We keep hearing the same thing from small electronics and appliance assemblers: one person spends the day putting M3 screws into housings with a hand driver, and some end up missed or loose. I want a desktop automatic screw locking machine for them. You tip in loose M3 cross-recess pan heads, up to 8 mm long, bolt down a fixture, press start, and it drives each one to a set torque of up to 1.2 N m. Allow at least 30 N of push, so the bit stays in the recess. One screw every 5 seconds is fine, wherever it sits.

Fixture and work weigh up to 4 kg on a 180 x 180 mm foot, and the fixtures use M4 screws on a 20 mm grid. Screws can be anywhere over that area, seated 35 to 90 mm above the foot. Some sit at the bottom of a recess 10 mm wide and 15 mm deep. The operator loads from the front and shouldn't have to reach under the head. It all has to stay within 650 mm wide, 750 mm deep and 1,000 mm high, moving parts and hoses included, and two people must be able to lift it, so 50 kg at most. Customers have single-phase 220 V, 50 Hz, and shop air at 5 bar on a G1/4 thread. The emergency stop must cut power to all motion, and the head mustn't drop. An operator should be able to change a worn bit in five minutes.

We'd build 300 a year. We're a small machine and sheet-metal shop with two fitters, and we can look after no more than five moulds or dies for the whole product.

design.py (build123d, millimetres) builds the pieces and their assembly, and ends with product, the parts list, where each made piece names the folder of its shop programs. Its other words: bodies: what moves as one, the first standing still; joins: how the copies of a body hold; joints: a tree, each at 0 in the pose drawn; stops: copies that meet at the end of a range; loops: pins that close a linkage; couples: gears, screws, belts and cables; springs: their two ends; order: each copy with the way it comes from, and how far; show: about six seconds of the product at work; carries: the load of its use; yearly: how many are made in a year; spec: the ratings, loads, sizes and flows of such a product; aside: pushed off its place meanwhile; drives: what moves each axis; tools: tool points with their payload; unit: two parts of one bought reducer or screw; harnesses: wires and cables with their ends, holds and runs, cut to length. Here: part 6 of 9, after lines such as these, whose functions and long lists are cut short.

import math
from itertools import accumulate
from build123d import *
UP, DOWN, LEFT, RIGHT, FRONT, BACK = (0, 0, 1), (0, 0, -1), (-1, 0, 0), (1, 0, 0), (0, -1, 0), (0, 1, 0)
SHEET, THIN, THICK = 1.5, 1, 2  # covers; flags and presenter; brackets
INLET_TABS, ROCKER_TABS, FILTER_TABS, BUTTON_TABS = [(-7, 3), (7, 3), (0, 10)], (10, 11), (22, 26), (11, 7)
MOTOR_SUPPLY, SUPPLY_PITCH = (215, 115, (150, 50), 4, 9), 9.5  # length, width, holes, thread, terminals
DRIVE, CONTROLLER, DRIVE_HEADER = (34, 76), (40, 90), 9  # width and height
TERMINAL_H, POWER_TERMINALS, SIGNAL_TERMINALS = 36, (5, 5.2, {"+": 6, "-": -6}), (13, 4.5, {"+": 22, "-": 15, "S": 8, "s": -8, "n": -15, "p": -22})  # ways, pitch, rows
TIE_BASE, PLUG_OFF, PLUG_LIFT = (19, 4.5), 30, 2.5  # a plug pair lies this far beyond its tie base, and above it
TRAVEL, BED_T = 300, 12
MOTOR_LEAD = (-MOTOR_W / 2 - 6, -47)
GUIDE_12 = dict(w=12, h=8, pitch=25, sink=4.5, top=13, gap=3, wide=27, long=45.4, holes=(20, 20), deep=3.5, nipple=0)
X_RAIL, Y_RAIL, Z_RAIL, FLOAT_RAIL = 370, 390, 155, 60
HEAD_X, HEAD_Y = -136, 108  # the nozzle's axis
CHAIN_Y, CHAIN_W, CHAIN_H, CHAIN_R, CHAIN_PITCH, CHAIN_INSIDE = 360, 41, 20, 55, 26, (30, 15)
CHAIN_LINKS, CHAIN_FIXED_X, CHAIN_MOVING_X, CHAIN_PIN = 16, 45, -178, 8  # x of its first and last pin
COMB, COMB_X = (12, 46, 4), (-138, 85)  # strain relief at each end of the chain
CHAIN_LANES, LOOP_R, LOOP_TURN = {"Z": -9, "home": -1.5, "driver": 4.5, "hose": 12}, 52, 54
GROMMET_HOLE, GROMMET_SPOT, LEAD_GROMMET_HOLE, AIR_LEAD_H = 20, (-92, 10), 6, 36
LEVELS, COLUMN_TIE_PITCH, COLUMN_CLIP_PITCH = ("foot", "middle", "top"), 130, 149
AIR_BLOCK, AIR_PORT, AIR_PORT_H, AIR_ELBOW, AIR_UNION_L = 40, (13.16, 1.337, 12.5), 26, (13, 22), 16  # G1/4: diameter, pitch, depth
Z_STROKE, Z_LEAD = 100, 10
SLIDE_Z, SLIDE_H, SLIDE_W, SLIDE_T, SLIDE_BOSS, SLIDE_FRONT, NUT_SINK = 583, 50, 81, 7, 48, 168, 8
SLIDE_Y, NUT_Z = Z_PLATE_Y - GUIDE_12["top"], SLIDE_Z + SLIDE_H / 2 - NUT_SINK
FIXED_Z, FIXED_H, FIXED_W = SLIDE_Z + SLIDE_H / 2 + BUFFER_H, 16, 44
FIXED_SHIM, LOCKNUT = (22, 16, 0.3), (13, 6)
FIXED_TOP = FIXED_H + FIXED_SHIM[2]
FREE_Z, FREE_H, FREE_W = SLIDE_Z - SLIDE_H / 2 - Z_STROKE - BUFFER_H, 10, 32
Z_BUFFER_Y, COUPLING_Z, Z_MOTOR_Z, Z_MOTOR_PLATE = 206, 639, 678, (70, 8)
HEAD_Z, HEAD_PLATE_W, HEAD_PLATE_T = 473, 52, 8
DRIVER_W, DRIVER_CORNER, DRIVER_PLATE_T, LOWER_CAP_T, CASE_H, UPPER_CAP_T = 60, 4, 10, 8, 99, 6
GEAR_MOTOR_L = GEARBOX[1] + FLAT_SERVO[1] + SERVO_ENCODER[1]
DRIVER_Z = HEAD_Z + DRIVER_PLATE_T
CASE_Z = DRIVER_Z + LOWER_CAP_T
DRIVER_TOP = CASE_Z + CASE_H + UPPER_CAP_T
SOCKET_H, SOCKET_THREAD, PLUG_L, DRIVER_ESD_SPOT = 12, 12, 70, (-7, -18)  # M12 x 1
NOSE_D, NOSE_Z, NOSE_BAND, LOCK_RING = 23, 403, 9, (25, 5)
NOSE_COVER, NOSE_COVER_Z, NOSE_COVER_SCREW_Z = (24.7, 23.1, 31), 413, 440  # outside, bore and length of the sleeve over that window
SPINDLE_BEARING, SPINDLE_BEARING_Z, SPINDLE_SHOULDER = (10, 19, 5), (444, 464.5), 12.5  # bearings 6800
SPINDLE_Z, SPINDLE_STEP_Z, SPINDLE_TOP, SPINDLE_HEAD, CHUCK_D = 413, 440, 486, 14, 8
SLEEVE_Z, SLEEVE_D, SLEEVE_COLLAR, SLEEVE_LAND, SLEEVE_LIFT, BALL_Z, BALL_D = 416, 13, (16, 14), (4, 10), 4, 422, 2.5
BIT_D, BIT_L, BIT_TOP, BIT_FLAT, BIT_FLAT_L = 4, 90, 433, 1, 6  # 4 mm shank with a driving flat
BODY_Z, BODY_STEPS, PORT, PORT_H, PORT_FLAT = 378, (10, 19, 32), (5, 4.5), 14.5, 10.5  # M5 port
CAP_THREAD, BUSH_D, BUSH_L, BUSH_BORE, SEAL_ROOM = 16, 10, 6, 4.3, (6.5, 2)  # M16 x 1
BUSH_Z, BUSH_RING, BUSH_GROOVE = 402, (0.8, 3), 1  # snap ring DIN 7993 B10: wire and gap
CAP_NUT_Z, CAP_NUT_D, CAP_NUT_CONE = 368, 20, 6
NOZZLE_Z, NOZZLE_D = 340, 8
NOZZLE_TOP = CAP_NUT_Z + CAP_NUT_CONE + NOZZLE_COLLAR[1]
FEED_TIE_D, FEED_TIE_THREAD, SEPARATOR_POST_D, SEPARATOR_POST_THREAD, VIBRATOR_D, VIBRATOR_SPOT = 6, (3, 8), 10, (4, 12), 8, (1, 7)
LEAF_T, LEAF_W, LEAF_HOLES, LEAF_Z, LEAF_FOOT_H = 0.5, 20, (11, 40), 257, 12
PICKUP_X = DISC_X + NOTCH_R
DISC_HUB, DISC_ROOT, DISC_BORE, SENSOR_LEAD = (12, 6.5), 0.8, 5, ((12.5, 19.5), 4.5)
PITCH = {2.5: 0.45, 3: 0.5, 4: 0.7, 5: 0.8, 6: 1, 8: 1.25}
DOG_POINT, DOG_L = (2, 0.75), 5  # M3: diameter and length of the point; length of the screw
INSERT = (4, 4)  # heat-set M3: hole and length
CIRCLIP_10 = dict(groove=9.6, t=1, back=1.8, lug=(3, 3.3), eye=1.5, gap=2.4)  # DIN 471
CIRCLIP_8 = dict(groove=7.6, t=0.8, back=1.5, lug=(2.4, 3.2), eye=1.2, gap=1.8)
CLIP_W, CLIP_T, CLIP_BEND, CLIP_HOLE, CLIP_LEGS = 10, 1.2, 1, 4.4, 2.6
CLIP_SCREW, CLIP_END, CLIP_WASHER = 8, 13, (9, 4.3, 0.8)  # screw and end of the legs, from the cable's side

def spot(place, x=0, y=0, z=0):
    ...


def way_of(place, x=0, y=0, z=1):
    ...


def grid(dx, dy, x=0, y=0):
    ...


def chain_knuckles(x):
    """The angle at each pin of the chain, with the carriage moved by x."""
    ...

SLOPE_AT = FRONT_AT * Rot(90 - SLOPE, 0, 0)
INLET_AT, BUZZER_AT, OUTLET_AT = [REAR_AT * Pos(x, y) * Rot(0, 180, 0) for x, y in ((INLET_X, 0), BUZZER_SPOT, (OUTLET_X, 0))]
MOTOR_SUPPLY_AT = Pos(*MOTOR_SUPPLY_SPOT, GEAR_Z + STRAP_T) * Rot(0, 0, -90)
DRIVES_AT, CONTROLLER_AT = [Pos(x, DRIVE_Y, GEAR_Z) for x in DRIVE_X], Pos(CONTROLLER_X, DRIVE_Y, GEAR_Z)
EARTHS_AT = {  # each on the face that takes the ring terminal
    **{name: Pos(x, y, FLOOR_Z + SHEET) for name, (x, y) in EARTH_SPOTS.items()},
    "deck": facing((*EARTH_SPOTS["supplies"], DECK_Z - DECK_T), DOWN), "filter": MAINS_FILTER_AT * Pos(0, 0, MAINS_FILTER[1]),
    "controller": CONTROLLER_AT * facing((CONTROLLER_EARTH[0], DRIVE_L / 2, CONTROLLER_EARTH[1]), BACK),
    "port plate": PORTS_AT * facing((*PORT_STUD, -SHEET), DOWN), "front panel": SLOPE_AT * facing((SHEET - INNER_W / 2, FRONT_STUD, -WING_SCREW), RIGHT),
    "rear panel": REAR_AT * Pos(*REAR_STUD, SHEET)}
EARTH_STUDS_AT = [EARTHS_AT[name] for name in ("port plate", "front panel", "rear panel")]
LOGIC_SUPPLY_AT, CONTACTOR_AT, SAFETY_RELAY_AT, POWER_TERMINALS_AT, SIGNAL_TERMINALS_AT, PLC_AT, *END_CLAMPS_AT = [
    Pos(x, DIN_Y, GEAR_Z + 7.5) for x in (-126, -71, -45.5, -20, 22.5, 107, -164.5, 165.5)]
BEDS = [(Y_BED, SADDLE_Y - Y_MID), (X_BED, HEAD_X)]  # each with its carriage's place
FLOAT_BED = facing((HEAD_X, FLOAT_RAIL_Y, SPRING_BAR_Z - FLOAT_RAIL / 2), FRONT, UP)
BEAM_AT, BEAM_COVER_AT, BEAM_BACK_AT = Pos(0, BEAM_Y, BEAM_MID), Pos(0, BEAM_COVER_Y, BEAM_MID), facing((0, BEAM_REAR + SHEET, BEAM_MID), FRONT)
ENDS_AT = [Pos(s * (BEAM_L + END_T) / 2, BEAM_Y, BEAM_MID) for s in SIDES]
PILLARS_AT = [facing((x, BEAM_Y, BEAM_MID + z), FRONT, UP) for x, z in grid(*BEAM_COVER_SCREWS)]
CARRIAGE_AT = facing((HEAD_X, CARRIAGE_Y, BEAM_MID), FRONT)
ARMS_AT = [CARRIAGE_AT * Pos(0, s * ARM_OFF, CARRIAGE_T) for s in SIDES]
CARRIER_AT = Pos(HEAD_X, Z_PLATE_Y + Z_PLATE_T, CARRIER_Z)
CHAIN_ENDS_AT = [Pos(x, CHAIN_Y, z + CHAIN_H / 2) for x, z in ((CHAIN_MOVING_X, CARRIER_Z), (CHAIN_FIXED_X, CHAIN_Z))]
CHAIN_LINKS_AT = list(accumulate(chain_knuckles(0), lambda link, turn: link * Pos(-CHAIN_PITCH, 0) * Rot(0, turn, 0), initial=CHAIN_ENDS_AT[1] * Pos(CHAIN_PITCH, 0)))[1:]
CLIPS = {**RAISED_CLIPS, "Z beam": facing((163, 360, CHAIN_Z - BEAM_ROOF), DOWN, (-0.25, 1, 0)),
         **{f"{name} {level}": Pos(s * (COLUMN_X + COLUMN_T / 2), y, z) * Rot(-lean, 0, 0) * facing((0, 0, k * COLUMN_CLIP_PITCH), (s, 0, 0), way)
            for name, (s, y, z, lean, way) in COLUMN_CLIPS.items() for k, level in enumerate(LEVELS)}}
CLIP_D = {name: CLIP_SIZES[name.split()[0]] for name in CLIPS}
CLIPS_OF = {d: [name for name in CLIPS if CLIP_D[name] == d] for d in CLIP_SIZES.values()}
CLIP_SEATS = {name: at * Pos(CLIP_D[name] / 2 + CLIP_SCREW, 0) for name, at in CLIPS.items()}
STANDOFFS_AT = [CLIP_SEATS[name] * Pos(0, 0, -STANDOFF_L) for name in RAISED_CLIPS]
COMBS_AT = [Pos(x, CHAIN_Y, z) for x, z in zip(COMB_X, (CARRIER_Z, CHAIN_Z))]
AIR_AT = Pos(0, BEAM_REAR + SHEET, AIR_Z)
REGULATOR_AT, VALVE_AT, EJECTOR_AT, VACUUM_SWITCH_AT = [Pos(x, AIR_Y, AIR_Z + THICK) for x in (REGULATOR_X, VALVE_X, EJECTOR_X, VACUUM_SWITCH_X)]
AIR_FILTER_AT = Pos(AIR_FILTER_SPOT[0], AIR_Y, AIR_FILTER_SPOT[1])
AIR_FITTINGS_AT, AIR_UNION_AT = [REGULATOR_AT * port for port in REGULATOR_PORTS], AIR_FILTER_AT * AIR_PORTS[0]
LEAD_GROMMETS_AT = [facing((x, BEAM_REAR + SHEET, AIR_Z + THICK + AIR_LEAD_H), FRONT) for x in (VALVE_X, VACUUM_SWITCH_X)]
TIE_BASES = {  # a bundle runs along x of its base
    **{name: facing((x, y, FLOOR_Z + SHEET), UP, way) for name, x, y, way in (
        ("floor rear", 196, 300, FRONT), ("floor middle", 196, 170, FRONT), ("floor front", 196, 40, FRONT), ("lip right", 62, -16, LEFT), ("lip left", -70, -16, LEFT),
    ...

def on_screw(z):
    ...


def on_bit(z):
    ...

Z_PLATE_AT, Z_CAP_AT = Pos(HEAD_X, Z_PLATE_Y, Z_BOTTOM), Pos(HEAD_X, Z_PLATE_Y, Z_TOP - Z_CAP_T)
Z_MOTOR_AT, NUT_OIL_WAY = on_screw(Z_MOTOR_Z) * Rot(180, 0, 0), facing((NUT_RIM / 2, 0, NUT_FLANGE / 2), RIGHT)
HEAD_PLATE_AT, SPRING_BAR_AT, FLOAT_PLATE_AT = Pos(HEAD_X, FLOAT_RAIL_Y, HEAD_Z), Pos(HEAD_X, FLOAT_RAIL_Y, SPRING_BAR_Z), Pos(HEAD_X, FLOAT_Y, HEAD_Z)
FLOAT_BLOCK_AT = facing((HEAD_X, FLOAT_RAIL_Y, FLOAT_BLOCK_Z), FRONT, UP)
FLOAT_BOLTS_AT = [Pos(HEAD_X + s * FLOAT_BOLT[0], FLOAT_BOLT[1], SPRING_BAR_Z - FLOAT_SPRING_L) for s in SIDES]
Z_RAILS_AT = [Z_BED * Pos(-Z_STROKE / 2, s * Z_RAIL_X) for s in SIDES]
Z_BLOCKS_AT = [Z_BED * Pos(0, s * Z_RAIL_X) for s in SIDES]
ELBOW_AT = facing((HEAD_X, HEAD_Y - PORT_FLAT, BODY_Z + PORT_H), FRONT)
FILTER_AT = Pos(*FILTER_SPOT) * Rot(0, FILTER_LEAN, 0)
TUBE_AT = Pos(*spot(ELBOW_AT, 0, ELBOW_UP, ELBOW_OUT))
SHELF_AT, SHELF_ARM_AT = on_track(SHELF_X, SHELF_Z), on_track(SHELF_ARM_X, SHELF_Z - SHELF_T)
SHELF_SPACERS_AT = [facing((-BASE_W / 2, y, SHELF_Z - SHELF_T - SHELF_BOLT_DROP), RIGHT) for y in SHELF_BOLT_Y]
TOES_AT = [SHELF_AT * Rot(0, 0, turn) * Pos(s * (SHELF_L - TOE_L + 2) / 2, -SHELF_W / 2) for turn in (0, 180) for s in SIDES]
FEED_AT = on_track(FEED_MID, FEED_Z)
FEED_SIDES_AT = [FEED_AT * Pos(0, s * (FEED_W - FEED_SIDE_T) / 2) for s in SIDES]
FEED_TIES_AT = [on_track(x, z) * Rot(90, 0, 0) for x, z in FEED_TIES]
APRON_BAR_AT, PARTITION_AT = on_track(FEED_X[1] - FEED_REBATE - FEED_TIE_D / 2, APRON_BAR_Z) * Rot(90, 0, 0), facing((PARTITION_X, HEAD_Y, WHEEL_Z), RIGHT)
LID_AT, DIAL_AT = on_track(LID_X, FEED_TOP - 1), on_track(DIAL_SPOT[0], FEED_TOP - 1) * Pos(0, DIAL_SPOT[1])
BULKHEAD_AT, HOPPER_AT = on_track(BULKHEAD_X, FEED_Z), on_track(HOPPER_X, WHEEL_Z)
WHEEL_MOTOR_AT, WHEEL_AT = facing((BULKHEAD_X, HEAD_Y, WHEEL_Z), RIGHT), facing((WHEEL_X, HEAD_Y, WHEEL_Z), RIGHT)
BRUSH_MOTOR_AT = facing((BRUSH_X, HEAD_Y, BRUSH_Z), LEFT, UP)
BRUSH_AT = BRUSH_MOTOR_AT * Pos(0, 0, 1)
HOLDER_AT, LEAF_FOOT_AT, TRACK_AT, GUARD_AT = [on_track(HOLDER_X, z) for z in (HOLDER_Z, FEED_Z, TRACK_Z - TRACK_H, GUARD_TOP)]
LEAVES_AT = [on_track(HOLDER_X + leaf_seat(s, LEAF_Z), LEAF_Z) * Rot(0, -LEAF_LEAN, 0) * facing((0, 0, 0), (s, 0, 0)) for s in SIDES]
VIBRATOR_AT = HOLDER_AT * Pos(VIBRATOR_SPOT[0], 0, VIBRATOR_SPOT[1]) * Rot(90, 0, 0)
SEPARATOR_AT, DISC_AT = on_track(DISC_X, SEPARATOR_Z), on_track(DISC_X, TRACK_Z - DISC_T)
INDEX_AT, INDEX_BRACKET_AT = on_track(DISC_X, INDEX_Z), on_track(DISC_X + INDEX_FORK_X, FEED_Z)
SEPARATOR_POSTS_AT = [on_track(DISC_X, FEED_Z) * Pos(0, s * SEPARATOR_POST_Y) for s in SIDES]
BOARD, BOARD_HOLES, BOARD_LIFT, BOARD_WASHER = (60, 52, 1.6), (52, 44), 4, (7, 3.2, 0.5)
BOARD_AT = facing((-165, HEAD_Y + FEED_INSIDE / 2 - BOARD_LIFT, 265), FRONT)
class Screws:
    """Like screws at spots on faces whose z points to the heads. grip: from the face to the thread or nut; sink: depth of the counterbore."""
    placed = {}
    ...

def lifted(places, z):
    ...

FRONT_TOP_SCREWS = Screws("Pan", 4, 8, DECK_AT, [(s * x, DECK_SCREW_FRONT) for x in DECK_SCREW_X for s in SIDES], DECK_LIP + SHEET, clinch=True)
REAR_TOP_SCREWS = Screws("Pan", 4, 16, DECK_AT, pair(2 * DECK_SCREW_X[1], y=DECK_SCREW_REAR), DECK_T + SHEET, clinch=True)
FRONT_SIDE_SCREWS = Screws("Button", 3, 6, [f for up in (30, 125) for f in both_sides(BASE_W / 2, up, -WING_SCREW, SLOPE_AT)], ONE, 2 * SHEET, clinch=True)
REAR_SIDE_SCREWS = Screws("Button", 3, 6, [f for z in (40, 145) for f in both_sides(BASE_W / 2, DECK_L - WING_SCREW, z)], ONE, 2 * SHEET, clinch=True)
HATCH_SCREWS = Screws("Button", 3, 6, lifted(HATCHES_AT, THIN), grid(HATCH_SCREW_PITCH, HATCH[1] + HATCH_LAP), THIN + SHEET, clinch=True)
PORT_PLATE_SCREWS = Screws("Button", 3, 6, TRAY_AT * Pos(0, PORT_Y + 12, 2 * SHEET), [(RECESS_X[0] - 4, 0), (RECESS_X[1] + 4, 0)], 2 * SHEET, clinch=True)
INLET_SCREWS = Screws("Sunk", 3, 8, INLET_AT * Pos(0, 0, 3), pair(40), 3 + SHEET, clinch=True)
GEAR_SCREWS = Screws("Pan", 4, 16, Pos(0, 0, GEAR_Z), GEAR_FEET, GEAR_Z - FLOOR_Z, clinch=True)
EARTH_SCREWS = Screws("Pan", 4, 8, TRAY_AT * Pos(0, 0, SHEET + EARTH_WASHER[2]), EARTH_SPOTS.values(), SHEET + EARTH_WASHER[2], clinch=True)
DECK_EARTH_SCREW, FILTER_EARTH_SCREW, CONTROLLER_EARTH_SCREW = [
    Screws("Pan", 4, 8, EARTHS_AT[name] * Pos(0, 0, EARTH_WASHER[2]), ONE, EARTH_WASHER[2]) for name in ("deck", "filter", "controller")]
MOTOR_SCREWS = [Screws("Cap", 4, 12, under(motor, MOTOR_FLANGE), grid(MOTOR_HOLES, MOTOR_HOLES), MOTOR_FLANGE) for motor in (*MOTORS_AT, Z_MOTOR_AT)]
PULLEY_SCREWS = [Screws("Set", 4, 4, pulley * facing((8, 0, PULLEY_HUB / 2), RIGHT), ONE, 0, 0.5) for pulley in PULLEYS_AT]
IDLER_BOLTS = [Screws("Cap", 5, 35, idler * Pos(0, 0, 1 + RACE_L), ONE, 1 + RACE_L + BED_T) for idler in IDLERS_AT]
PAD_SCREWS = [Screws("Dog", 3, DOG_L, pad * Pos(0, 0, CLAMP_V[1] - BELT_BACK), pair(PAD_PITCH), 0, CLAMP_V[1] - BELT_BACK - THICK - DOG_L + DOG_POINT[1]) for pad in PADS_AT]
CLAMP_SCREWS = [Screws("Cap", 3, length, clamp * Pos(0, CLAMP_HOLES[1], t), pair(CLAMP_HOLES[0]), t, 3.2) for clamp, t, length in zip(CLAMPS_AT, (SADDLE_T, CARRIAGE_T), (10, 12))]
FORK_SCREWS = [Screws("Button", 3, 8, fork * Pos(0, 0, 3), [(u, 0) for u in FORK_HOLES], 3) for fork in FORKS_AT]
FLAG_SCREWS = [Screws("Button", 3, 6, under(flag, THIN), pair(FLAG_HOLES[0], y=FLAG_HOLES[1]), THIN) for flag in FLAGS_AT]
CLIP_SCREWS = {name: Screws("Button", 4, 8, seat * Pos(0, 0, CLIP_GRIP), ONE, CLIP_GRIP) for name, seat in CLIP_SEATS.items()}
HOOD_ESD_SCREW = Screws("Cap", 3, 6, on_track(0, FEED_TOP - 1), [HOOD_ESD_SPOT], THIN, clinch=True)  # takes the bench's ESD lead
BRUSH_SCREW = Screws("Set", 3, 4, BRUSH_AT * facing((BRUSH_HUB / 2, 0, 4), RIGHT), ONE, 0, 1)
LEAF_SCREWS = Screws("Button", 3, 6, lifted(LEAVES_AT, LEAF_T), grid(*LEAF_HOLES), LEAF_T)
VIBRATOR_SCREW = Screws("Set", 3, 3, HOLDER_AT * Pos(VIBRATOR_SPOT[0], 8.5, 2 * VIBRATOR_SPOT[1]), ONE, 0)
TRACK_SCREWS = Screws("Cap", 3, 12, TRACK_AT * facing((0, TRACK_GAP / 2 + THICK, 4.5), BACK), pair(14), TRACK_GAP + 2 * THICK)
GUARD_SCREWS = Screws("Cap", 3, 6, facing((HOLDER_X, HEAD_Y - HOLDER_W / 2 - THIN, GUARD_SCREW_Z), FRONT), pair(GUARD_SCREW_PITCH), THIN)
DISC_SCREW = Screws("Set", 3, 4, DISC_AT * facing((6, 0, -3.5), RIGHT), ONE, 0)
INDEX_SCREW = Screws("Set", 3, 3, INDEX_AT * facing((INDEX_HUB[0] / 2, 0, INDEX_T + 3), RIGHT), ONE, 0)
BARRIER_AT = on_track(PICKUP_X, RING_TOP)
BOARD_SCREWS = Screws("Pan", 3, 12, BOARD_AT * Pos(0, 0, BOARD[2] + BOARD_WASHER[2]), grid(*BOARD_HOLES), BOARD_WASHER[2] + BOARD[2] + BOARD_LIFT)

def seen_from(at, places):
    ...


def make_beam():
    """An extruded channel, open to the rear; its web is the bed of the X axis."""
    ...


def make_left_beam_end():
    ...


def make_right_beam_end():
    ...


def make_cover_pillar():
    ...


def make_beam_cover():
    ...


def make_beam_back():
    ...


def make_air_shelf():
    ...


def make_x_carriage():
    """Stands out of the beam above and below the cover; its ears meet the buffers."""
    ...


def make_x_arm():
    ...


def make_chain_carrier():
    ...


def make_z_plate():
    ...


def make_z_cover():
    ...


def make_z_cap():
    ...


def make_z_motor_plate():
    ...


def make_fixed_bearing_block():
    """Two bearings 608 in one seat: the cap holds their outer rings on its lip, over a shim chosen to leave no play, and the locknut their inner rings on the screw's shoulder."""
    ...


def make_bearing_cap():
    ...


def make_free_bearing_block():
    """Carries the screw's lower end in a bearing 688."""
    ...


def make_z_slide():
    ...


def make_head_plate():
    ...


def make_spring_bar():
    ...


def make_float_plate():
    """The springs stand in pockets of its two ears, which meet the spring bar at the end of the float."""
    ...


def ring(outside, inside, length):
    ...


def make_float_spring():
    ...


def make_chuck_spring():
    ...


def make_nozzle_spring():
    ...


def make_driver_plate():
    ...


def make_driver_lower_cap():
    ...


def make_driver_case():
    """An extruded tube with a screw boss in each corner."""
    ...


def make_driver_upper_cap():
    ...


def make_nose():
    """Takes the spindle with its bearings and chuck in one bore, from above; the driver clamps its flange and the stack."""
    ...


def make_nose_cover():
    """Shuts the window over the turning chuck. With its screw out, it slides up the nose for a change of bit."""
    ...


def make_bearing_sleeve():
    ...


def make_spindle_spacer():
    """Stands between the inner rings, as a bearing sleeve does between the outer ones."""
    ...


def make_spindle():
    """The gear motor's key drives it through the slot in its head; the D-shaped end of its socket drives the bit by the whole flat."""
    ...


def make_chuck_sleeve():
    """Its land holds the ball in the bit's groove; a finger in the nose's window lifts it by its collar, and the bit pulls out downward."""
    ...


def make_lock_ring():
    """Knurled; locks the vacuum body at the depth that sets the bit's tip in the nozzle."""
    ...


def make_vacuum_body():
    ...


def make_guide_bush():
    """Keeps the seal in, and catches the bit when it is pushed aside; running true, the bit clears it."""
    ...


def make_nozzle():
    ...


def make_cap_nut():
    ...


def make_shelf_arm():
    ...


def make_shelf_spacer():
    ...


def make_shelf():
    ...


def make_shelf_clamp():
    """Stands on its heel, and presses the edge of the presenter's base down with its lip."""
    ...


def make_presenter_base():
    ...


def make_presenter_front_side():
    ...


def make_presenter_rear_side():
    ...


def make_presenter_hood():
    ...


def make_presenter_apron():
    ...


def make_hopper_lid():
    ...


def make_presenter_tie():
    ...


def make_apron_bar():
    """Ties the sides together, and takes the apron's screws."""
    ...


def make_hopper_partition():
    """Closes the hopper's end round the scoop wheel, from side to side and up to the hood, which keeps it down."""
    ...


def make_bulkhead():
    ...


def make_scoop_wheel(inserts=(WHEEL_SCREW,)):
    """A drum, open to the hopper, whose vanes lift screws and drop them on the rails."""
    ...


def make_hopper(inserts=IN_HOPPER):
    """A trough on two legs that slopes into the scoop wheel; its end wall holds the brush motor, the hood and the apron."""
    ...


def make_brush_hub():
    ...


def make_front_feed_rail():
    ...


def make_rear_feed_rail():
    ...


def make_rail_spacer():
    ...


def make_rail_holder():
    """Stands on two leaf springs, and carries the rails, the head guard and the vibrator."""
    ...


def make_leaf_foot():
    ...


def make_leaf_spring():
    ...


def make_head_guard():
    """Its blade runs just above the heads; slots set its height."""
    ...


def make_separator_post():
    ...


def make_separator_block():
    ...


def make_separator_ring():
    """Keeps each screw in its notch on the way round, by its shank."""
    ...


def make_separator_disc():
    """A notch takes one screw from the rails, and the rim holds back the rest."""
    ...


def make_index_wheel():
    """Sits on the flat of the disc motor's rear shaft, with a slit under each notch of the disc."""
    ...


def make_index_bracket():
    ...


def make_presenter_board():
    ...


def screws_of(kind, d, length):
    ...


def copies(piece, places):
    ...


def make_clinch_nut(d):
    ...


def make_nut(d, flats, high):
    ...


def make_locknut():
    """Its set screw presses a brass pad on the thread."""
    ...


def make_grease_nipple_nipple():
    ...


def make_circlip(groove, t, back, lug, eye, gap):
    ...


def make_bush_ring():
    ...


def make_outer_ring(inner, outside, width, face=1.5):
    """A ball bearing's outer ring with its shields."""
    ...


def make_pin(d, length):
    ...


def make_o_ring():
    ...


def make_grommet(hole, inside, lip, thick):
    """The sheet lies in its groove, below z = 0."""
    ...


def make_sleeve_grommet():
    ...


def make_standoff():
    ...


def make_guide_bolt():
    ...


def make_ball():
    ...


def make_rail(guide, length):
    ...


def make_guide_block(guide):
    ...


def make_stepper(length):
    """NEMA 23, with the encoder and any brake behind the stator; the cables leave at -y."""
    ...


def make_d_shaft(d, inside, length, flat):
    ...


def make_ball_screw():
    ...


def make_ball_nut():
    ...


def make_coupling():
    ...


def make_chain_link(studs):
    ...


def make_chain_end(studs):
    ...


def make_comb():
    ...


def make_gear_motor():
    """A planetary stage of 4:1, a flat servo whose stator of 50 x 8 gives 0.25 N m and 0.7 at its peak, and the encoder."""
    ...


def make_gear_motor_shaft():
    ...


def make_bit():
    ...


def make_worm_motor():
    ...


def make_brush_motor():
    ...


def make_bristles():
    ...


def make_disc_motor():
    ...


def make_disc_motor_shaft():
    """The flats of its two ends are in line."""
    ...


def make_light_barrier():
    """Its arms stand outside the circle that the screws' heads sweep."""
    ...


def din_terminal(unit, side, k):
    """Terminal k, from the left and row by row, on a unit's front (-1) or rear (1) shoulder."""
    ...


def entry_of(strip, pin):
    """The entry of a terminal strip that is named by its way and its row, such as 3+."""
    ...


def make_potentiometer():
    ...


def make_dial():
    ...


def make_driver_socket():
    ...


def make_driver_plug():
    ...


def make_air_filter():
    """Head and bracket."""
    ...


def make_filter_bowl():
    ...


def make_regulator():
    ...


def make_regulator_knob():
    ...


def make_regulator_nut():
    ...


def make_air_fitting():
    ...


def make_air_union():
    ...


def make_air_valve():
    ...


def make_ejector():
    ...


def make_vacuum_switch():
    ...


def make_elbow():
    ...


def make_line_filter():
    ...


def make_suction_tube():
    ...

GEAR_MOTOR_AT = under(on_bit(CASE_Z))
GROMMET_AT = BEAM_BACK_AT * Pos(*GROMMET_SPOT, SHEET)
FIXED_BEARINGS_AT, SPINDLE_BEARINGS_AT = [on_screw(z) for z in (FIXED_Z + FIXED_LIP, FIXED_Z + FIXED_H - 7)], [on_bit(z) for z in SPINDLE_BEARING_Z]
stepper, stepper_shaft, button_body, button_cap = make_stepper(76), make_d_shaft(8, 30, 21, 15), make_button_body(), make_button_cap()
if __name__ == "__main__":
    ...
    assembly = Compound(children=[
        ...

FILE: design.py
        *copies(ring(*CLIP_WASHER), lifted(CLIP_SEATS.values(), CLIP_LEGS)),  # Clip washer
        *copies(make_standoff(), STANDOFFS_AT),  # Clip standoff
        BEAM_AT * make_beam(),  # Beam-1
        ENDS_AT[0] * make_left_beam_end(),  # Left beam end-1
        ENDS_AT[1] * make_right_beam_end(),  # Right beam end-1
        *copies(make_cover_pillar(), PILLARS_AT),  # Cover pillar
        BEAM_COVER_AT * make_beam_cover(),  # Beam cover-1
        BEAM_BACK_AT * make_beam_back(),  # Beam back-1
        GROMMET_AT * make_grommet(GROMMET_HOLE, 15, 25, 2),  # Grommet-1
        *copies(make_grommet(LEAD_GROMMET_HOLE, 4, 9, 1.5), lifted(LEAD_GROMMETS_AT, SHEET)),  # Lead grommet
        CARRIAGE_AT * make_x_carriage(),  # X carriage-1
        *copies(make_x_arm(), ARMS_AT),  # X arm
        CHAIN_ENDS_AT[0] * make_chain_end(studs=False),  # Cable chain moving end-1
        CHAIN_ENDS_AT[1] * make_chain_end(studs=True),  # Cable chain fixed end-1
        *copies(make_chain_link(studs=False), CHAIN_LINKS_AT[::2]),  # Cable chain outer link
        *copies(make_chain_link(studs=True), CHAIN_LINKS_AT[1::2]),  # Cable chain inner link
        *copies(make_comb(), COMBS_AT),  # Chain comb
        CARRIER_AT * make_chain_carrier(),  # Chain carrier-1
        AIR_AT * make_air_shelf(),  # Air shelf-1
        REGULATOR_AT * make_regulator(),  # Regulator-1
        REGULATOR_AT * make_regulator_knob(),  # Regulator knob-1
        REGULATOR_AT * Pos(0, 0, -THICK) * make_regulator_nut(),  # Regulator nut-1
        *copies(make_air_fitting(), AIR_FITTINGS_AT),  # Air fitting
        AIR_FILTER_AT * make_air_filter(),  # Air filter-1
        AIR_FILTER_AT * make_filter_bowl(),  # Air filter bowl-1
        AIR_UNION_AT * make_air_union(),  # Air union-1
        VALVE_AT * make_air_valve(),  # Air valve-1
        EJECTOR_AT * make_ejector(),  # Ejector-1
        VACUUM_SWITCH_AT * make_vacuum_switch(),  # Vacuum switch-1

        Z_PLATE_AT * make_z_plate(),  # Z plate-1
        Z_PLATE_AT * make_z_cover(),  # Z cover-1
        Z_CAP_AT * make_z_cap(),  # Z cap-1
        *copies(make_rail(GUIDE_12, Z_RAIL), Z_RAILS_AT),  # Z rail
        *copies(make_guide_block(GUIDE_12), Z_BLOCKS_AT),  # Z rail block
        on_screw(Z_MOTOR_Z) * make_z_motor_plate(),  # Z motor plate-1
        Z_MOTOR_AT * make_stepper(98),  # Z motor-1
        Z_MOTOR_AT * stepper_shaft,  # Z motor shaft-1
        on_screw(COUPLING_Z) * make_coupling(),  # Coupling-1
        on_screw(FIXED_Z) * make_ball_screw(),  # Ball screw-1
        on_screw(NUT_Z) * make_ball_nut(),  # Ball nut-1
        on_screw(NUT_Z) * NUT_OIL_WAY * make_grease_nipple_nipple(),  # Grease nipple-1
        on_screw(FIXED_Z) * make_fixed_bearing_block(),  # Fixed bearing block-1
        *copies(ring(12.5, 8, 7), FIXED_BEARINGS_AT),  # Bearing 608 inner
        *copies(make_outer_ring(12.5, 22, 7), FIXED_BEARINGS_AT),  # Bearing 608 outer
        on_screw(FIXED_Z + FIXED_H) * make_locknut(),  # Locknut-1
        on_screw(FIXED_Z + FIXED_H) * ring(*FIXED_SHIM),  # Bearing shim-1
        on_screw(FIXED_Z + FIXED_TOP) * make_bearing_cap(),  # Bearing cap-1
        on_screw(FREE_Z) * make_free_bearing_block(),  # Free bearing block-1
        on_screw(FREE_Z - 6) * ring(10.6, 8, 5),  # Bearing 688 inner-1
        on_screw(FREE_Z - 6) * make_outer_ring(10.6, 16, 5),  # Bearing 688 outer-1
        on_screw(SLIDE_Z) * make_z_slide(),  # Z slide-1

        HEAD_PLATE_AT * make_head_plate(),  # Head plate-1
        FLOAT_BED * make_rail(GUIDE_12, FLOAT_RAIL),  # Float rail-1
        FLOAT_BLOCK_AT * make_guide_block(GUIDE_12),  # Float rail block-1
        SPRING_BAR_AT * make_spring_bar(),  # Spring bar-1
        FLOAT_PLATE_AT * make_float_plate(),  # Float plate-1
        *copies(make_float_spring(), FLOAT_BOLTS_AT),  # Float spring
        *copies(make_guide_bolt(), FLOAT_BOLTS_AT),  # Guide bolt
        on_bit(HEAD_Z) * make_driver_plate(),  # Driver plate-1
        on_bit(DRIVER_Z) * make_driver_lower_cap(),  # Driver lower cap-1
        on_bit(CASE_Z) * make_driver_case(),  # Driver case-1
        on_bit(CASE_Z + CASE_H) * make_driver_upper_cap(),  # Driver upper cap-1
        on_bit(DRIVER_TOP) * make_driver_socket(),  # Driver socket-1
        on_bit(DRIVER_TOP + SOCKET_H) * make_driver_plug(),  # Driver plug-1
        GEAR_MOTOR_AT * make_gear_motor(),  # Driver motor-1
        GEAR_MOTOR_AT * make_gear_motor_shaft(),  # Driver motor shaft-1
        on_bit(NOSE_Z) * make_nose(),  # Nose-1
        on_bit(NOSE_COVER_Z) * make_nose_cover(),  # Nose cover-1
        *copies(ring(12.9, 10, 5), SPINDLE_BEARINGS_AT),  # Bearing 6800 inner
        *copies(make_outer_ring(12.9, 19, 5, 1), SPINDLE_BEARINGS_AT),  # Bearing 6800 outer
        *copies(make_bearing_sleeve(), lifted(SPINDLE_BEARINGS_AT, SPINDLE_BEARING[2])),  # Bearing sleeve
        on_bit(SPINDLE_Z) * make_spindle(),  # Spindle-1
        on_bit(SPINDLE_BEARING_Z[0] + SPINDLE_BEARING[2]) * make_spindle_spacer(),  # Spindle spacer-1
        on_bit(SPINDLE_BEARING_Z[0]) * make_circlip(**CIRCLIP_10),  # Spindle circlip-1
        on_bit(BALL_Z) * Pos((BALL_D - CHUCK_D) / 2, 0) * make_ball(),  # Chuck ball-1
        on_bit(SLEEVE_Z) * make_chuck_sleeve(),  # Chuck sleeve-1
        on_bit(SLEEVE_Z + SLEEVE_LAND[1]) * make_chuck_spring(),  # Chuck spring-1
        on_bit(SLEEVE_Z) * make_circlip(**CIRCLIP_8),  # Chuck circlip-1
        on_bit(BIT_TOP) * make_bit(),  # Bit-1
        on_bit(NOSE_Z - LOCK_RING[1]) * make_lock_ring(),  # Lock ring-1
        on_bit(BODY_Z) * make_vacuum_body(),  # Vacuum body-1
        on_bit(BUSH_Z) * make_guide_bush(),  # Guide bush-1
        on_bit(BUSH_Z + BUSH_L + BUSH_RING[0] / 2) * make_bush_ring(),  # Bush ring-1
        on_bit(BUSH_Z - SEAL_ROOM[1] / 2) * make_o_ring(),  # Bit seal-1
        on_bit(NOZZLE_TOP) * make_nozzle_spring(),  # Nozzle spring-1
        on_bit(NOZZLE_Z) * make_nozzle(),  # Nozzle-1
        on_bit(CAP_NUT_Z) * make_cap_nut(),  # Cap nut-1
        ELBOW_AT * make_elbow(),  # Elbow-1
        TUBE_AT * make_suction_tube(),  # Suction tube-1
        FILTER_AT * make_line_filter(),  # Line filter-1

        SHELF_ARM_AT * make_shelf_arm(),  # Shelf arm-1
        *copies(make_shelf_spacer(), SHELF_SPACERS_AT),  # Shelf spacer
        SHELF_AT * make_shelf(),  # Shelf-1
        *copies(make_shelf_clamp(), TOES_AT),  # Shelf clamp
        FEED_AT * make_presenter_base(),  # Presenter base-1
        FEED_SIDES_AT[0] * make_presenter_front_side(),  # Presenter front side-1
        FEED_SIDES_AT[1] * make_presenter_rear_side(),  # Presenter rear side-1
        *copies(make_presenter_tie(), FEED_TIES_AT),  # Presenter tie
        APRON_BAR_AT * make_apron_bar(),  # Apron bar-1
        FEED_AT * make_presenter_hood(),  # Presenter hood-1
        FEED_AT * make_presenter_apron(),  # Presenter apron-1
        LID_AT * make_hopper_lid(),  # Hopper lid-1
        DIAL_AT * make_potentiometer(),  # Potentiometer-1
        DIAL_AT * make_dial(),  # Potentiometer shaft-1
        DIAL_AT * make_nut(7, 11, 2),  # Potentiometer nut-1
        BULKHEAD_AT * make_bulkhead(),  # Bulkhead-1
        WHEEL_MOTOR_AT * make_worm_motor(),  # Scoop motor-1
        WHEEL_MOTOR_AT * make_d_shaft(6, 15, 17, 12),  # Scoop motor shaft-1
        WHEEL_AT * make_scoop_wheel(),  # Scoop wheel-1
        HOPPER_AT * make_hopper(),  # Hopper-1
        PARTITION_AT * make_hopper_partition(),  # Hopper partition-1
        BRUSH_MOTOR_AT * make_brush_motor(),  # Brush motor-1
        BRUSH_MOTOR_AT * make_d_shaft(3, 8, 10, 8),  # Brush motor shaft-1
        BRUSH_AT * make_brush_hub(),  # Brush hub-1
        BRUSH_AT * make_bristles(),  # Bristles-1
        LEAF_FOOT_AT * make_leaf_foot(),  # Leaf foot-1
        *copies(make_leaf_spring(), LEAVES_AT),  # Leaf spring
        HOLDER_AT * make_rail_holder(),  # Rail holder-1
        VIBRATOR_AT * Pos(0, 0, -10) * make_pin(VIBRATOR_D, 24),  # Vibrator-1
        TRACK_AT * make_front_feed_rail(),  # Front feed rail-1
        TRACK_AT * make_rear_feed_rail(),  # Rear feed rail-1
        TRACK_AT * make_rail_spacer(),  # Rail spacer-1
        GUARD_AT * make_head_guard(),  # Head guard-1
        *copies(make_separator_post(), SEPARATOR_POSTS_AT),  # Separator post
        SEPARATOR_AT * make_separator_block(),  # Separator block-1
        SEPARATOR_AT * make_disc_motor(),  # Disc motor-1
        SEPARATOR_AT * make_disc_motor_shaft(),  # Disc motor shaft-1
        INDEX_AT * make_index_wheel(),  # Index wheel-1
        INDEX_BRACKET_AT * make_index_bracket(),  # Index bracket-1
        DISC_AT * make_separator_disc(),  # Separator disc-1
        DISC_AT * make_separator_ring(),  # Separator ring-1
        BARRIER_AT * make_light_barrier(),  # Screw sensor-1
        SEPARATOR_AT * Pos(*SENSOR_LEAD[0]) * make_sleeve_grommet(),  # Sensor grommet-1
        BOARD_AT * make_presenter_board(),  # Presenter board-1
        *copies(ring(6, 3.2, BOARD_LIFT), [BOARD_AT * Pos(x, y, -BOARD_LIFT) for x, y in grid(*BOARD_HOLES)]),  # Board spacer
        *copies(ring(*BOARD_WASHER), lifted(BOARD_SCREWS.faces, -BOARD_WASHER[2])),  # Board washer

        *copies(make_clinch_nut(3), Screws.placed["Clinch nut M3"]),  # Clinch nut M3
        *copies(make_clinch_nut(4), Screws.placed["Clinch nut M4"]),  # Clinch nut M4
        *copies(ring(INSERT[0], 3, -INSERT[1]), Screws.placed["Insert M3"]),  # Insert M3
        *screws_of("Button", 3, 4),  # Button screw M3x4
        *screws_of("Button", 3, 6),  # Button screw M3x6
        *screws_of("Button", 3, 8),  # Button screw M3x8
        *screws_of("Button", 4, 6),  # Button screw M4x6
        *screws_of("Button", 4, 8),  # Button screw M4x8
        *screws_of("Cap", 2.5, 5),  # Cap screw M2.5x5
        *screws_of("Cap", 2.5, 6),  # Cap screw M2.5x6
        *screws_of("Cap", 3, 6),  # Cap screw M3x6
        *screws_of("Cap", 3, 8),  # Cap screw M3x8

        *screws_of("Cap", 3, 10),  # Cap screw M3x10
        *screws_of("Cap", 3, 12),  # Cap screw M3x12
        *screws_of("Cap", 3, 16),  # Cap screw M3x16
        *screws_of("Cap", 3, 25),  # Cap screw M3x25
        *screws_of("Cap", 3, 40),  # Cap screw M3x40
        *screws_of("Cap", 4, 10),  # Cap screw M4x10
        *screws_of("Cap", 4, 12),  # Cap screw M4x12
        *screws_of("Cap", 4, 16),  # Cap screw M4x16
        *screws_of("Cap", 4, 20),  # Cap screw M4x20
        *screws_of("Cap", 4, 25),  # Cap screw M4x25
        *screws_of("Cap", 5, 12),  # Cap screw M5x12
        *screws_of("Cap", 5, 16),  # Cap screw M5x16
        *screws_of("Cap", 5, 35),  # Cap screw M5x35
        *screws_of("Cap", 6, 16),  # Cap screw M6x16
        *screws_of("Cap", 6, 25),  # Cap screw M6x25
        *screws_of("Cap", 6, 35),  # Cap screw M6x35
        *screws_of("Cap", 8, 20),  # Cap screw M8x20
        *screws_of("Dog", 3, DOG_L),  # Dog screw M3x5
        *screws_of("Pan", 3, 6),  # Pan screw M3x6
        *screws_of("Pan", 3, 12),  # Pan screw M3x12
        *screws_of("Pan", 4, 8),  # Pan screw M4x8
        *screws_of("Pan", 4, 10),  # Pan screw M4x10
        *screws_of("Pan", 4, 16),  # Pan screw M4x16
        *screws_of("Set", 3, 3),  # Set screw M3x3
        *screws_of("Set", 3, 4),  # Set screw M3x4
        *screws_of("Set", 4, 4),  # Set screw M4x4
        *screws_of("Sunk", 3, 6),  # Sunk screw M3x6
        *screws_of("Sunk", 3, 8),  # Sunk screw M3x8
        *screws_of("Sunk", 3, 10),  # Sunk screw M3x10
        *screws_of("Sunk", 3, 12),  # Sunk screw M3x12
        *screws_of("Sunk", 4, 6),  # Sunk screw M4x6
        *screws_of("Sunk", 4, 12),  # Sunk screw M4x12
        *screws_of("Sunk", 4, 16),  # Sunk screw M4x16
    ])


# ---- The product
ALU, ALU_SHEET, SECTION, STEEL, STAINLESS = "aluminium 6061-T6", "aluminium 5052-H32", "aluminium 6063-T6", "steel DC01", "stainless steel 304"
WHITE, BLACK, SILVER, PLASTIC = "#ecece8 paint", "#1c1d1f anodised", "anodised aluminium", "black plastic"


def made(material, finish, *names, **more):
    return {name: {"folder": name.lower().replace(" ", "_"), "material": material, "finish": finish, **more} for name in names}


def bought(name, material, finish, grams, *threads, **more):
    return {"bought": name, "material": material, "finish": finish, "grams": grams, **({"threads": list(threads)} if threads else {}), **more}


def thread(male, d, pitch, z0, z1, on=Pos()):
    return {"male": male, "d": d, "pitch": pitch, "from": spot(on, z=z0), "to": spot(on, z=z1)}


def tapped(d, spots, z0, z1):
    return [thread(False, d, PITCH[d], z0, z1, Pos(x, y)) for x, y in spots]


def air_threads(ports):
    return [thread(False, *AIR_PORT[:2], 0, -AIR_PORT[2], port) for port in ports]


def every(piece, count):
    return [f"{piece}-{k + 1}" for k in range(count)]


def put(names, way=UP, travel=40):
    return {"put": [names] if isinstance(names, str) else names, "from": list(way), "travel": travel}


def first(*names):
    return {"put": list(names)}


def by_way(names, faces, sign, travel):
    ways = {}
    for name, face in zip(names, faces):
        ways.setdefault(tuple(way_of(face, z=sign)), []).append(name)
    return [put(alike, way, travel) for way, alike in ways.items()]


def driven(*fastenings):
    return [step for screws in fastenings for step in by_way(screws.names, screws.faces, 1, screws.length + screws.sink + 1)]


def rails_screwed(screws, blocks, blocks_at, guide, run):
    """The screws under a block are driven with the block run aside."""
    hidden = [name for name, face in zip(screws.names, screws.faces) if any(abs(at.position.X) < guide["long"] / 2 + 5 for at in seen_from(face, blocks_at))]
    free, way, travel = [name for name in screws.names if name not in hidden], way_of(blocks_at[0]), screws.length + screws.sink + 1
    return [put(free, way, travel)] * bool(free) + [{**put(hidden, way, travel), "aside": {name: way_of(blocks_at[0], run, 0, 0) for name in blocks}}]


def clinched(*fastenings):
    return [step for screws in fastenings for step in by_way(screws.nuts, screws.faces, -1, 3)]


def inserted(*fastenings):
    return [step for screws in fastenings for step in by_way(screws.inserts, screws.faces, 1, INSERT[1] + 1)]


def group(name, steps, way=UP, travel=100):
    return [{"group": name, "steps": steps}, put("@" + name, way, travel)]


def joint(name, kind, on, moves, at, way=None, span=None, **more):
    return {"name": name, "type": kind, "on": on, "moves": moves, "at": spot(at), "axis": list(way or way_of(at)), **({"range": list(span)} if span else {}), **more}


def stops(name, span, low, high):
    return [{"joint": name, "at": at, "between": list(between)} for at, between in zip(span, (low, high))]


OUT, IN = way_of(SLOPE_AT), way_of(SLOPE_AT, z=-1)
X_RANGE, Y_RANGE = [(-TRAVEL / 2 - u, TRAVEL / 2 - u) for _, u in reversed(BEDS)]
PARKED, AT_PRESENTER, AT_WORK, AT_FAR_END, RETURNED = [dict(zip(("x axis", "y axis", "disc", "scoop wheel", "brush"), pose)) for pose in (
    (0, 0, 0, 0, 0), (PICKUP_X - HEAD_X, 0, 90, 60, 360), (60 - HEAD_X, -80, 180, 150, 720), (X_RANGE[1] - 10, Y_RANGE[1] - 10, 180, 240, 1080), (0, 0, 180, 360, 1440))]
CLINCHED = {"Tray-1": (PORT_PLATE_SCREWS, GEAR_SCREWS, EARTH_SCREWS, HATCH_SCREWS), "Front panel-1": (FRONT_TOP_SCREWS, FRONT_SIDE_SCREWS),
            "Rear panel-1": (REAR_TOP_SCREWS, REAR_SIDE_SCREWS, INLET_SCREWS), "Presenter hood-1": (HOOD_ESD_SCREW,)}
THREAD_LOCKED = {  # screws that turn or shake are set with medium thread locker
    **{f"{piece}-{k + 1}": screws[k].names for piece, screws in (("Drive pulley", PULLEY_SCREWS), ("Belt clamp", PAD_SCREWS)) for k in (0, 1)},
    "Float plate-1": every("Guide bolt", 2), "Brush hub-1": BRUSH_SCREW.names, "Separator disc-1": DISC_SCREW.names, "Index wheel-1": INDEX_SCREW.names,
    "Leaf foot-1": [name for name, face in zip(LEAF_SCREWS.names, LEAF_SCREWS.faces) if face.position.Z < LEAF_Z],
    "Rail holder-1": [name for screws in (LEAF_SCREWS, TRACK_SCREWS, GUARD_SCREWS, VIBRATOR_SCREW) for name, face in zip(screws.names, screws.faces) if face.position.Z > LEAF_Z]}
ON_DIN_RAIL = ["PLC-1", "Logic supply-1", "Contactor-1", "Stop relay-1", "Power terminals-1", "Signal terminals-1", "End clamp-1", "End clamp-2"]
TIE_GROUNDS = {"floor": "Tray-1", "lip": "Tray-1", "wall": "Tray-1", "plate": "Gear plate-1", "deck": "Deck-1", "beam": "Beam-1", "column": "Left column-1",
               "z plate": "Z plate-1", "button plug": "Front panel-1", "buzzer plug": "Rear panel-1", "rear panel": "Rear panel-1", "shelf": "Shelf arm-1"}
LINKS = [f"chain link {k + 1}" for k in range(CHAIN_LINKS)]
CHAIN_COPIES = ["Cable chain fixed end-1", *[f"Cable chain {('outer', 'inner')[k % 2]} link-{k // 2 + 1}" for k in range(CHAIN_LINKS)], "Cable chain moving end-1"]
BUTTONS, STOP_PINS = ("Redrive", "Start", "Reset"), ("11", "12", "21", "22")
EARTH_FASTENERS = dict(zip(EARTHS_AT, [*EARTH_SCREWS.names, *DECK_EARTH_SCREW.names, *FILTER_EARTH_SCREW.names, *CONTROLLER_EARTH_SCREW.names, *every("Earth nut", len(EARTH_STUDS_AT))]))

TOUCH_PANEL = "touch panel 7 inch, cut-out 192 x 138, 24 V 8 W"
STOP_BUTTON = "emergency stop button 22 mm, 40 mm head, twist release"
PUSH_BUTTON = "short stainless pushbutton switch M22, momentary, flat coloured cap, 2 NO, 24 V 5 A"
ROCKER = "two-pole mains switch with red rocker, bezel 31 x 25, cut-out 28.5 x 22, 16 A, 250 V"
FAN = "fan 80 x 25, 24 V 2 W, with M4 inserts"
LONG_GUIDE = f"profile rail and carriage miniature 15, long, {X_RAIL} long, 6.37 kN, lightly preloaded"
Y_GUIDE = f"profile rail and carriage miniature 9, long, {Y_RAIL} long, 2.55 kN, two carriages, lightly preloaded"
Z_GUIDE, FLOAT_GUIDE = [f"profile rail and carriage miniature 12, long, {length} long, 3.72 kN" for length in (Z_RAIL, FLOAT_RAIL)]
AXIS_MOTOR = "closed-loop NEMA 23 stepper motor, 56 x 76 with encoder, D shaft 8, 1.2 N m, 2.8 A"
Z_MOTOR = "closed-loop NEMA 23 stepper motor, 56 x 98 with encoder and 24 V spring-set brake, D shaft 8, 1.2 N m, 2.8 A"
IDLER = "idler pulley HTD 3M, 24 teeth, 9 mm belt, on two ball bearings, bore 5"
CHAIN = f"drag chain 15 x 30 inside, R {CHAIN_R}, {CHAIN_LINKS} links of {CHAIN_PITCH} with end brackets"
BALL_SCREW = f"ball screw and nut 12 x {Z_LEAD}, thread 165 long, ends machined"
REGULATOR = "pressure regulator G1/4 with gauge, 0.5 to 8.5 bar, panel mounting"
AIR_FILTER = "compressed air filter G1/4, 5 micron, 10 bar, with bracket, bowl and drain cock"
DRIVER_MOTOR = f"flat brushless servo motor 54 mm with serial absolute encoder and planetary gearbox 42 mm 4:1, {GEAR_MOTOR_L} long, 48 V 100 W, 1000 rpm, 0.85 N m, peak 2 N m"
SCOOP_MOTOR = "worm gear motor 46 x 32, 24 V 3 W, 20 rpm, 0.6 N m"
BRUSH_MOTOR = "micro gear motor 12 x 10, 12 V 1 W, 100 rpm, 0.1 N m"
DISC_MOTOR = "NEMA stepper motor 11, 28 x 32, D shaft 5 at both ends, 0.06 N m"
POTENTIOMETER = "potentiometer 12 mm, 10 k, slotted shaft"


def belt_axis_steps(k, way, back):
    """Motor, idler, belt, clamp and home sensor of one belt axis; way points off its bed."""
    n = k + 1
    return [
        *group(f"belt motor {n}", [first(f"Axis motor-{n}", f"Axis motor shaft-{n}"), put(f"Drive pulley-{n}", way, 20), *driven(PULLEY_SCREWS[k])], back, 170),
        *driven(MOTOR_SCREWS[k]),
        put(f"Idler washer-{n}", way), put([f"Idler race-{n}", f"Idler pulley-{n}"], way), *driven(IDLER_BOLTS[k]),
        put(f"Idler washer-{n + 2}", back, 12), put(f"Idler nut-{n}", back, 12),
        put(f"Home sensor-{n}", way), *driven(FORK_SCREWS[k]),
        {"put": [f"Belt-{n}"], "in_place": "wound"},
        put(f"Belt clamp-{n}", way), put(f"Belt pad-{n}", way_of(BEDS[k][0], 1, 0, 0), 35), *driven(PAD_SCREWS[k])]


def earthed(*points):
    """The stud, if there is one, then the lock washer and the nut or screw of earth points that face one way."""
    way, fasteners = way_of(EARTHS_AT[points[0]]), [EARTH_FASTENERS[name] for name in points]
    studs = [put(name.replace("nut", "stud"), [-v for v in way], 12) for name in fasteners if "nut" in name]
    return [*studs, put([f"Earth washer-{list(EARTHS_AT).index(name) + 1}" for name in points], way, 12), put(fasteners, way, 12)]  # taken off again for the ring terminal, then tightened


def traverse(start, end, seconds):
    count = round(10 * seconds)
    poses = [{name: round(start[name] + (end[name] - start[name]) * (k + 1) / count, 2) for name in end} for k in range(count)]
    return [{"move": {**pose, **{link: round(turn - drawn, 3) for link, turn, drawn in zip(LINKS, chain_knuckles(pose["x axis"]), chain_knuckles(0))}},
             "seconds": round(seconds / count, 2), "steady": True} for pose in poses]


def carried(k):
    return [f"Belt clamp-{k + 1}", f"Belt pad-{k + 1}", f"Flag-{k + 1}", *PAD_SCREWS[k].names, *CLAMP_SCREWS[k].names, *FLAG_SCREWS[k].names]


def names(*fastenings):
    return [name for screws in fastenings for name in screws.names]


def p_clip(name):
    return f"P-clip {CLIP_D[name]}-{CLIPS_OF[CLIP_D[name]].index(name) + 1}"


def clipped(name):
    """A clip is sprung round its cable and screwed down; its parts come in from the rear."""
    parts = (p_clip(name), f"Clip washer-{list(CLIPS).index(name) + 1}", *CLIP_SCREWS[name].names)
    return [from_rear(part, CLIPS[name]) for part in parts]


def from_rear(name, at):
    return {"put": [name], "path": [way_of(at, z=22), [0, 120, 0]]}


def in_clips(bundle):
    return {name: {"by": p_clip(name), "at": spot(at, z=CLIP_D[name] / 2 + CLIP_T), "along": way_of(at, 0, 1, 0)} for name, at in CLIPS.items() if name.startswith(bundle)}


def down_column(name, length=COLUMN_CLIP_PITCH + 0.5):
    return [f"{name} top", length, f"{name} middle", length, f"{name} foot"]


def tie_base(name):
    return f"Tie base-{list(TIE_BASES).index(name) + 1}"


def stuck(*words):
    bases = [name for name in TIE_BASES if name.startswith(words)]
    return by_way(map(tie_base, bases), [TIE_BASES[name] for name in bases], 1, 10)


def on_bases(d, *bases, lane=0, **more):
    """Holds for a bundle d across on tie bases, lane beside their middle."""
    return {name: {"tie": tie_base(name), "at": spot(TIE_BASES[name], 0, lane, TIE_BASE[1] + d / 2), "along": way_of(TIE_BASES[name], 1, 0, 0), **more} for name in bases}


def on_carrier(at, off):
    """The hold for a bundle whose middle lies off above a tie's place on the chain carrier."""
    return {"tie": "Chain carrier-1", "at": spot(at, z=off), "along": way_of(at, 1, 0, 0)}


def chain_holds(lane, d):
    return {end: {"tie": f"Chain comb-{k + 1}", "at": spot(COMBS_AT[k], 0, CHAIN_LANES[lane], COMB[2] + d / 2), "along": list(LEFT)} for k, end in enumerate(("carrier", "foot"))}


def in_chain(before, beyond, **more):
    """The runs up to the chain's moving end, through the chain, and on from its fixed end."""
    length = sum(COMB_X) - CHAIN_FIXED_X - CHAIN_MOVING_X + CHAIN_LINKS * CHAIN_PITCH + 2
    return [{"via": [*before, "carrier"], **more}, {"via": ["carrier", length, "foot"], "chain": True}, {"via": ["foot", *beyond], **more}]


def wire_end(copy, by, at, out, **more):
    return {"on": copy, "by": by, "at": at, "out": list(out), **more}


def cable(kind, d, start, finish, cores, pin=1):
    return {"kind": kind, "d": d, "from": start, "to": finish, "cores": [[net, str(k), str(k), colour, amps] for k, (net, colour, amps) in enumerate(cores, pin)]}


def air_port(copy, at, unit, port):
    return wire_end(copy, "fitting", spot(at, 0, unit[2][port][1], unit[1] + 10), UP)


def air_elbow(k):
    return wire_end(f"Air fitting-{k + 1}", "fitting", spot(AIR_FITTINGS_AT[k], 0, -AIR_ELBOW[1], AIR_ELBOW[0]), UP)


def air_line(name, hose, start, length, finish):
    return {"name": name, "after": "Vacuum switch-1", "ends": {"a": start, "b": finish}, "runs": [["a", length, "b"]], "cables": [{**hose, "from": "a", "to": "b"}]}


def axis_cables(axis, k, motor, at, after, holds, runs, brake=(), **plug):
    """Motor and encoder cable of one axis, to its stepper drive."""
    power, encoder = [[(f"{axis} {net}", colour, amps) for net, colour, amps in cores] for cores in ([*PHASES, *brake], ENCODER)]
    return {"name": f"{axis} motor cables", "after": after,
            "ends": {"motor": wire_end(motor, "lead", spot(at, 0, *MOTOR_LEAD), way_of(at, 0, -1, 0)), "drive": drive_plug(k, f"3.81 {len(power + encoder)}", 20, **plug)},
            "holds": holds, "runs": [run if isinstance(run, dict) else {"via": run, "cover": "braid"} for run in runs],
            "cables": [cable(f"{len(power)}x0.5 robot cable", 5.8 if brake else 5.2, "drive", "motor", power),
                       cable("6x0.14 screened robot cable", 4.2, "drive", "motor", encoder, len(power) + 1)]}


def drive_plug(k, size, y, **more):
    """A plug in the header of stepper drive k, or of the driver controller, which is the fourth."""
    copy, at, high = (f"Stepper drive-{k + 1}", DRIVES_AT[k], DRIVE[1]) if k < len(DRIVES_AT) else ("Driver controller-1", CONTROLLER_AT, CONTROLLER[1])
    return wire_end(copy, f"pluggable {size}", spot(at, 7, y, high + DRIVE_HEADER), UP, row=list(BACK), fitted_in_place=True, keyed="coding pins", **more)


def pinned(copy, by, place, pins, out=UP, **more):
    """Single wire ends on named pins, each given on the unit that stands at place."""
    spots = {name: spot(place, *point) for name, point in pins.items()}
    return wire_end(copy, by, [round(sum(row) / len(row), 2) for row in zip(*spots.values())], out, pins=spots, **more)


def on_signal_terminals(pins):
    return pinned("Signal terminals-1", "ferrule", SIGNAL_TERMINALS_AT, {pin: entry_of(SIGNAL_TERMINALS, pin) for pin in pins.split()}, fitted_in_place=True)


def on_power_terminals(pins):
    return pinned("Power terminals-1", "ferrule", POWER_TERMINALS_AT, {pin: entry_of(POWER_TERMINALS, pin) for pin in pins.split()})


def on_din_unit(copy, side, pins):
    at, unit, shoulders = DIN_UNITS[copy]
    return pinned(copy, "ferrule", at, {pin: din_terminal(unit, side, shoulders[side > 0].split().index(pin)) for pin in pins.split()})


def on_motor_supply(*pins):
    row = "L N PE -3 -2 -V +V +2 +3".split()
    return pinned("Motor supply-1", "fork M3", MOTOR_SUPPLY_AT, {pin: (MOTOR_SUPPLY[0] / 2 - 8, SUPPLY_PITCH * (row.index(pin) - len(row) // 2), 18) for pin in pins}, FRONT, row=list(UP))


def on_inlet(*pins):
    return pinned("Mains inlet-1", "spade 4.8", INLET_AT, {pin: (*tab, -23) for pin, tab in zip(("L", "N", "PE"), INLET_TABS) if pin in pins}, FRONT)
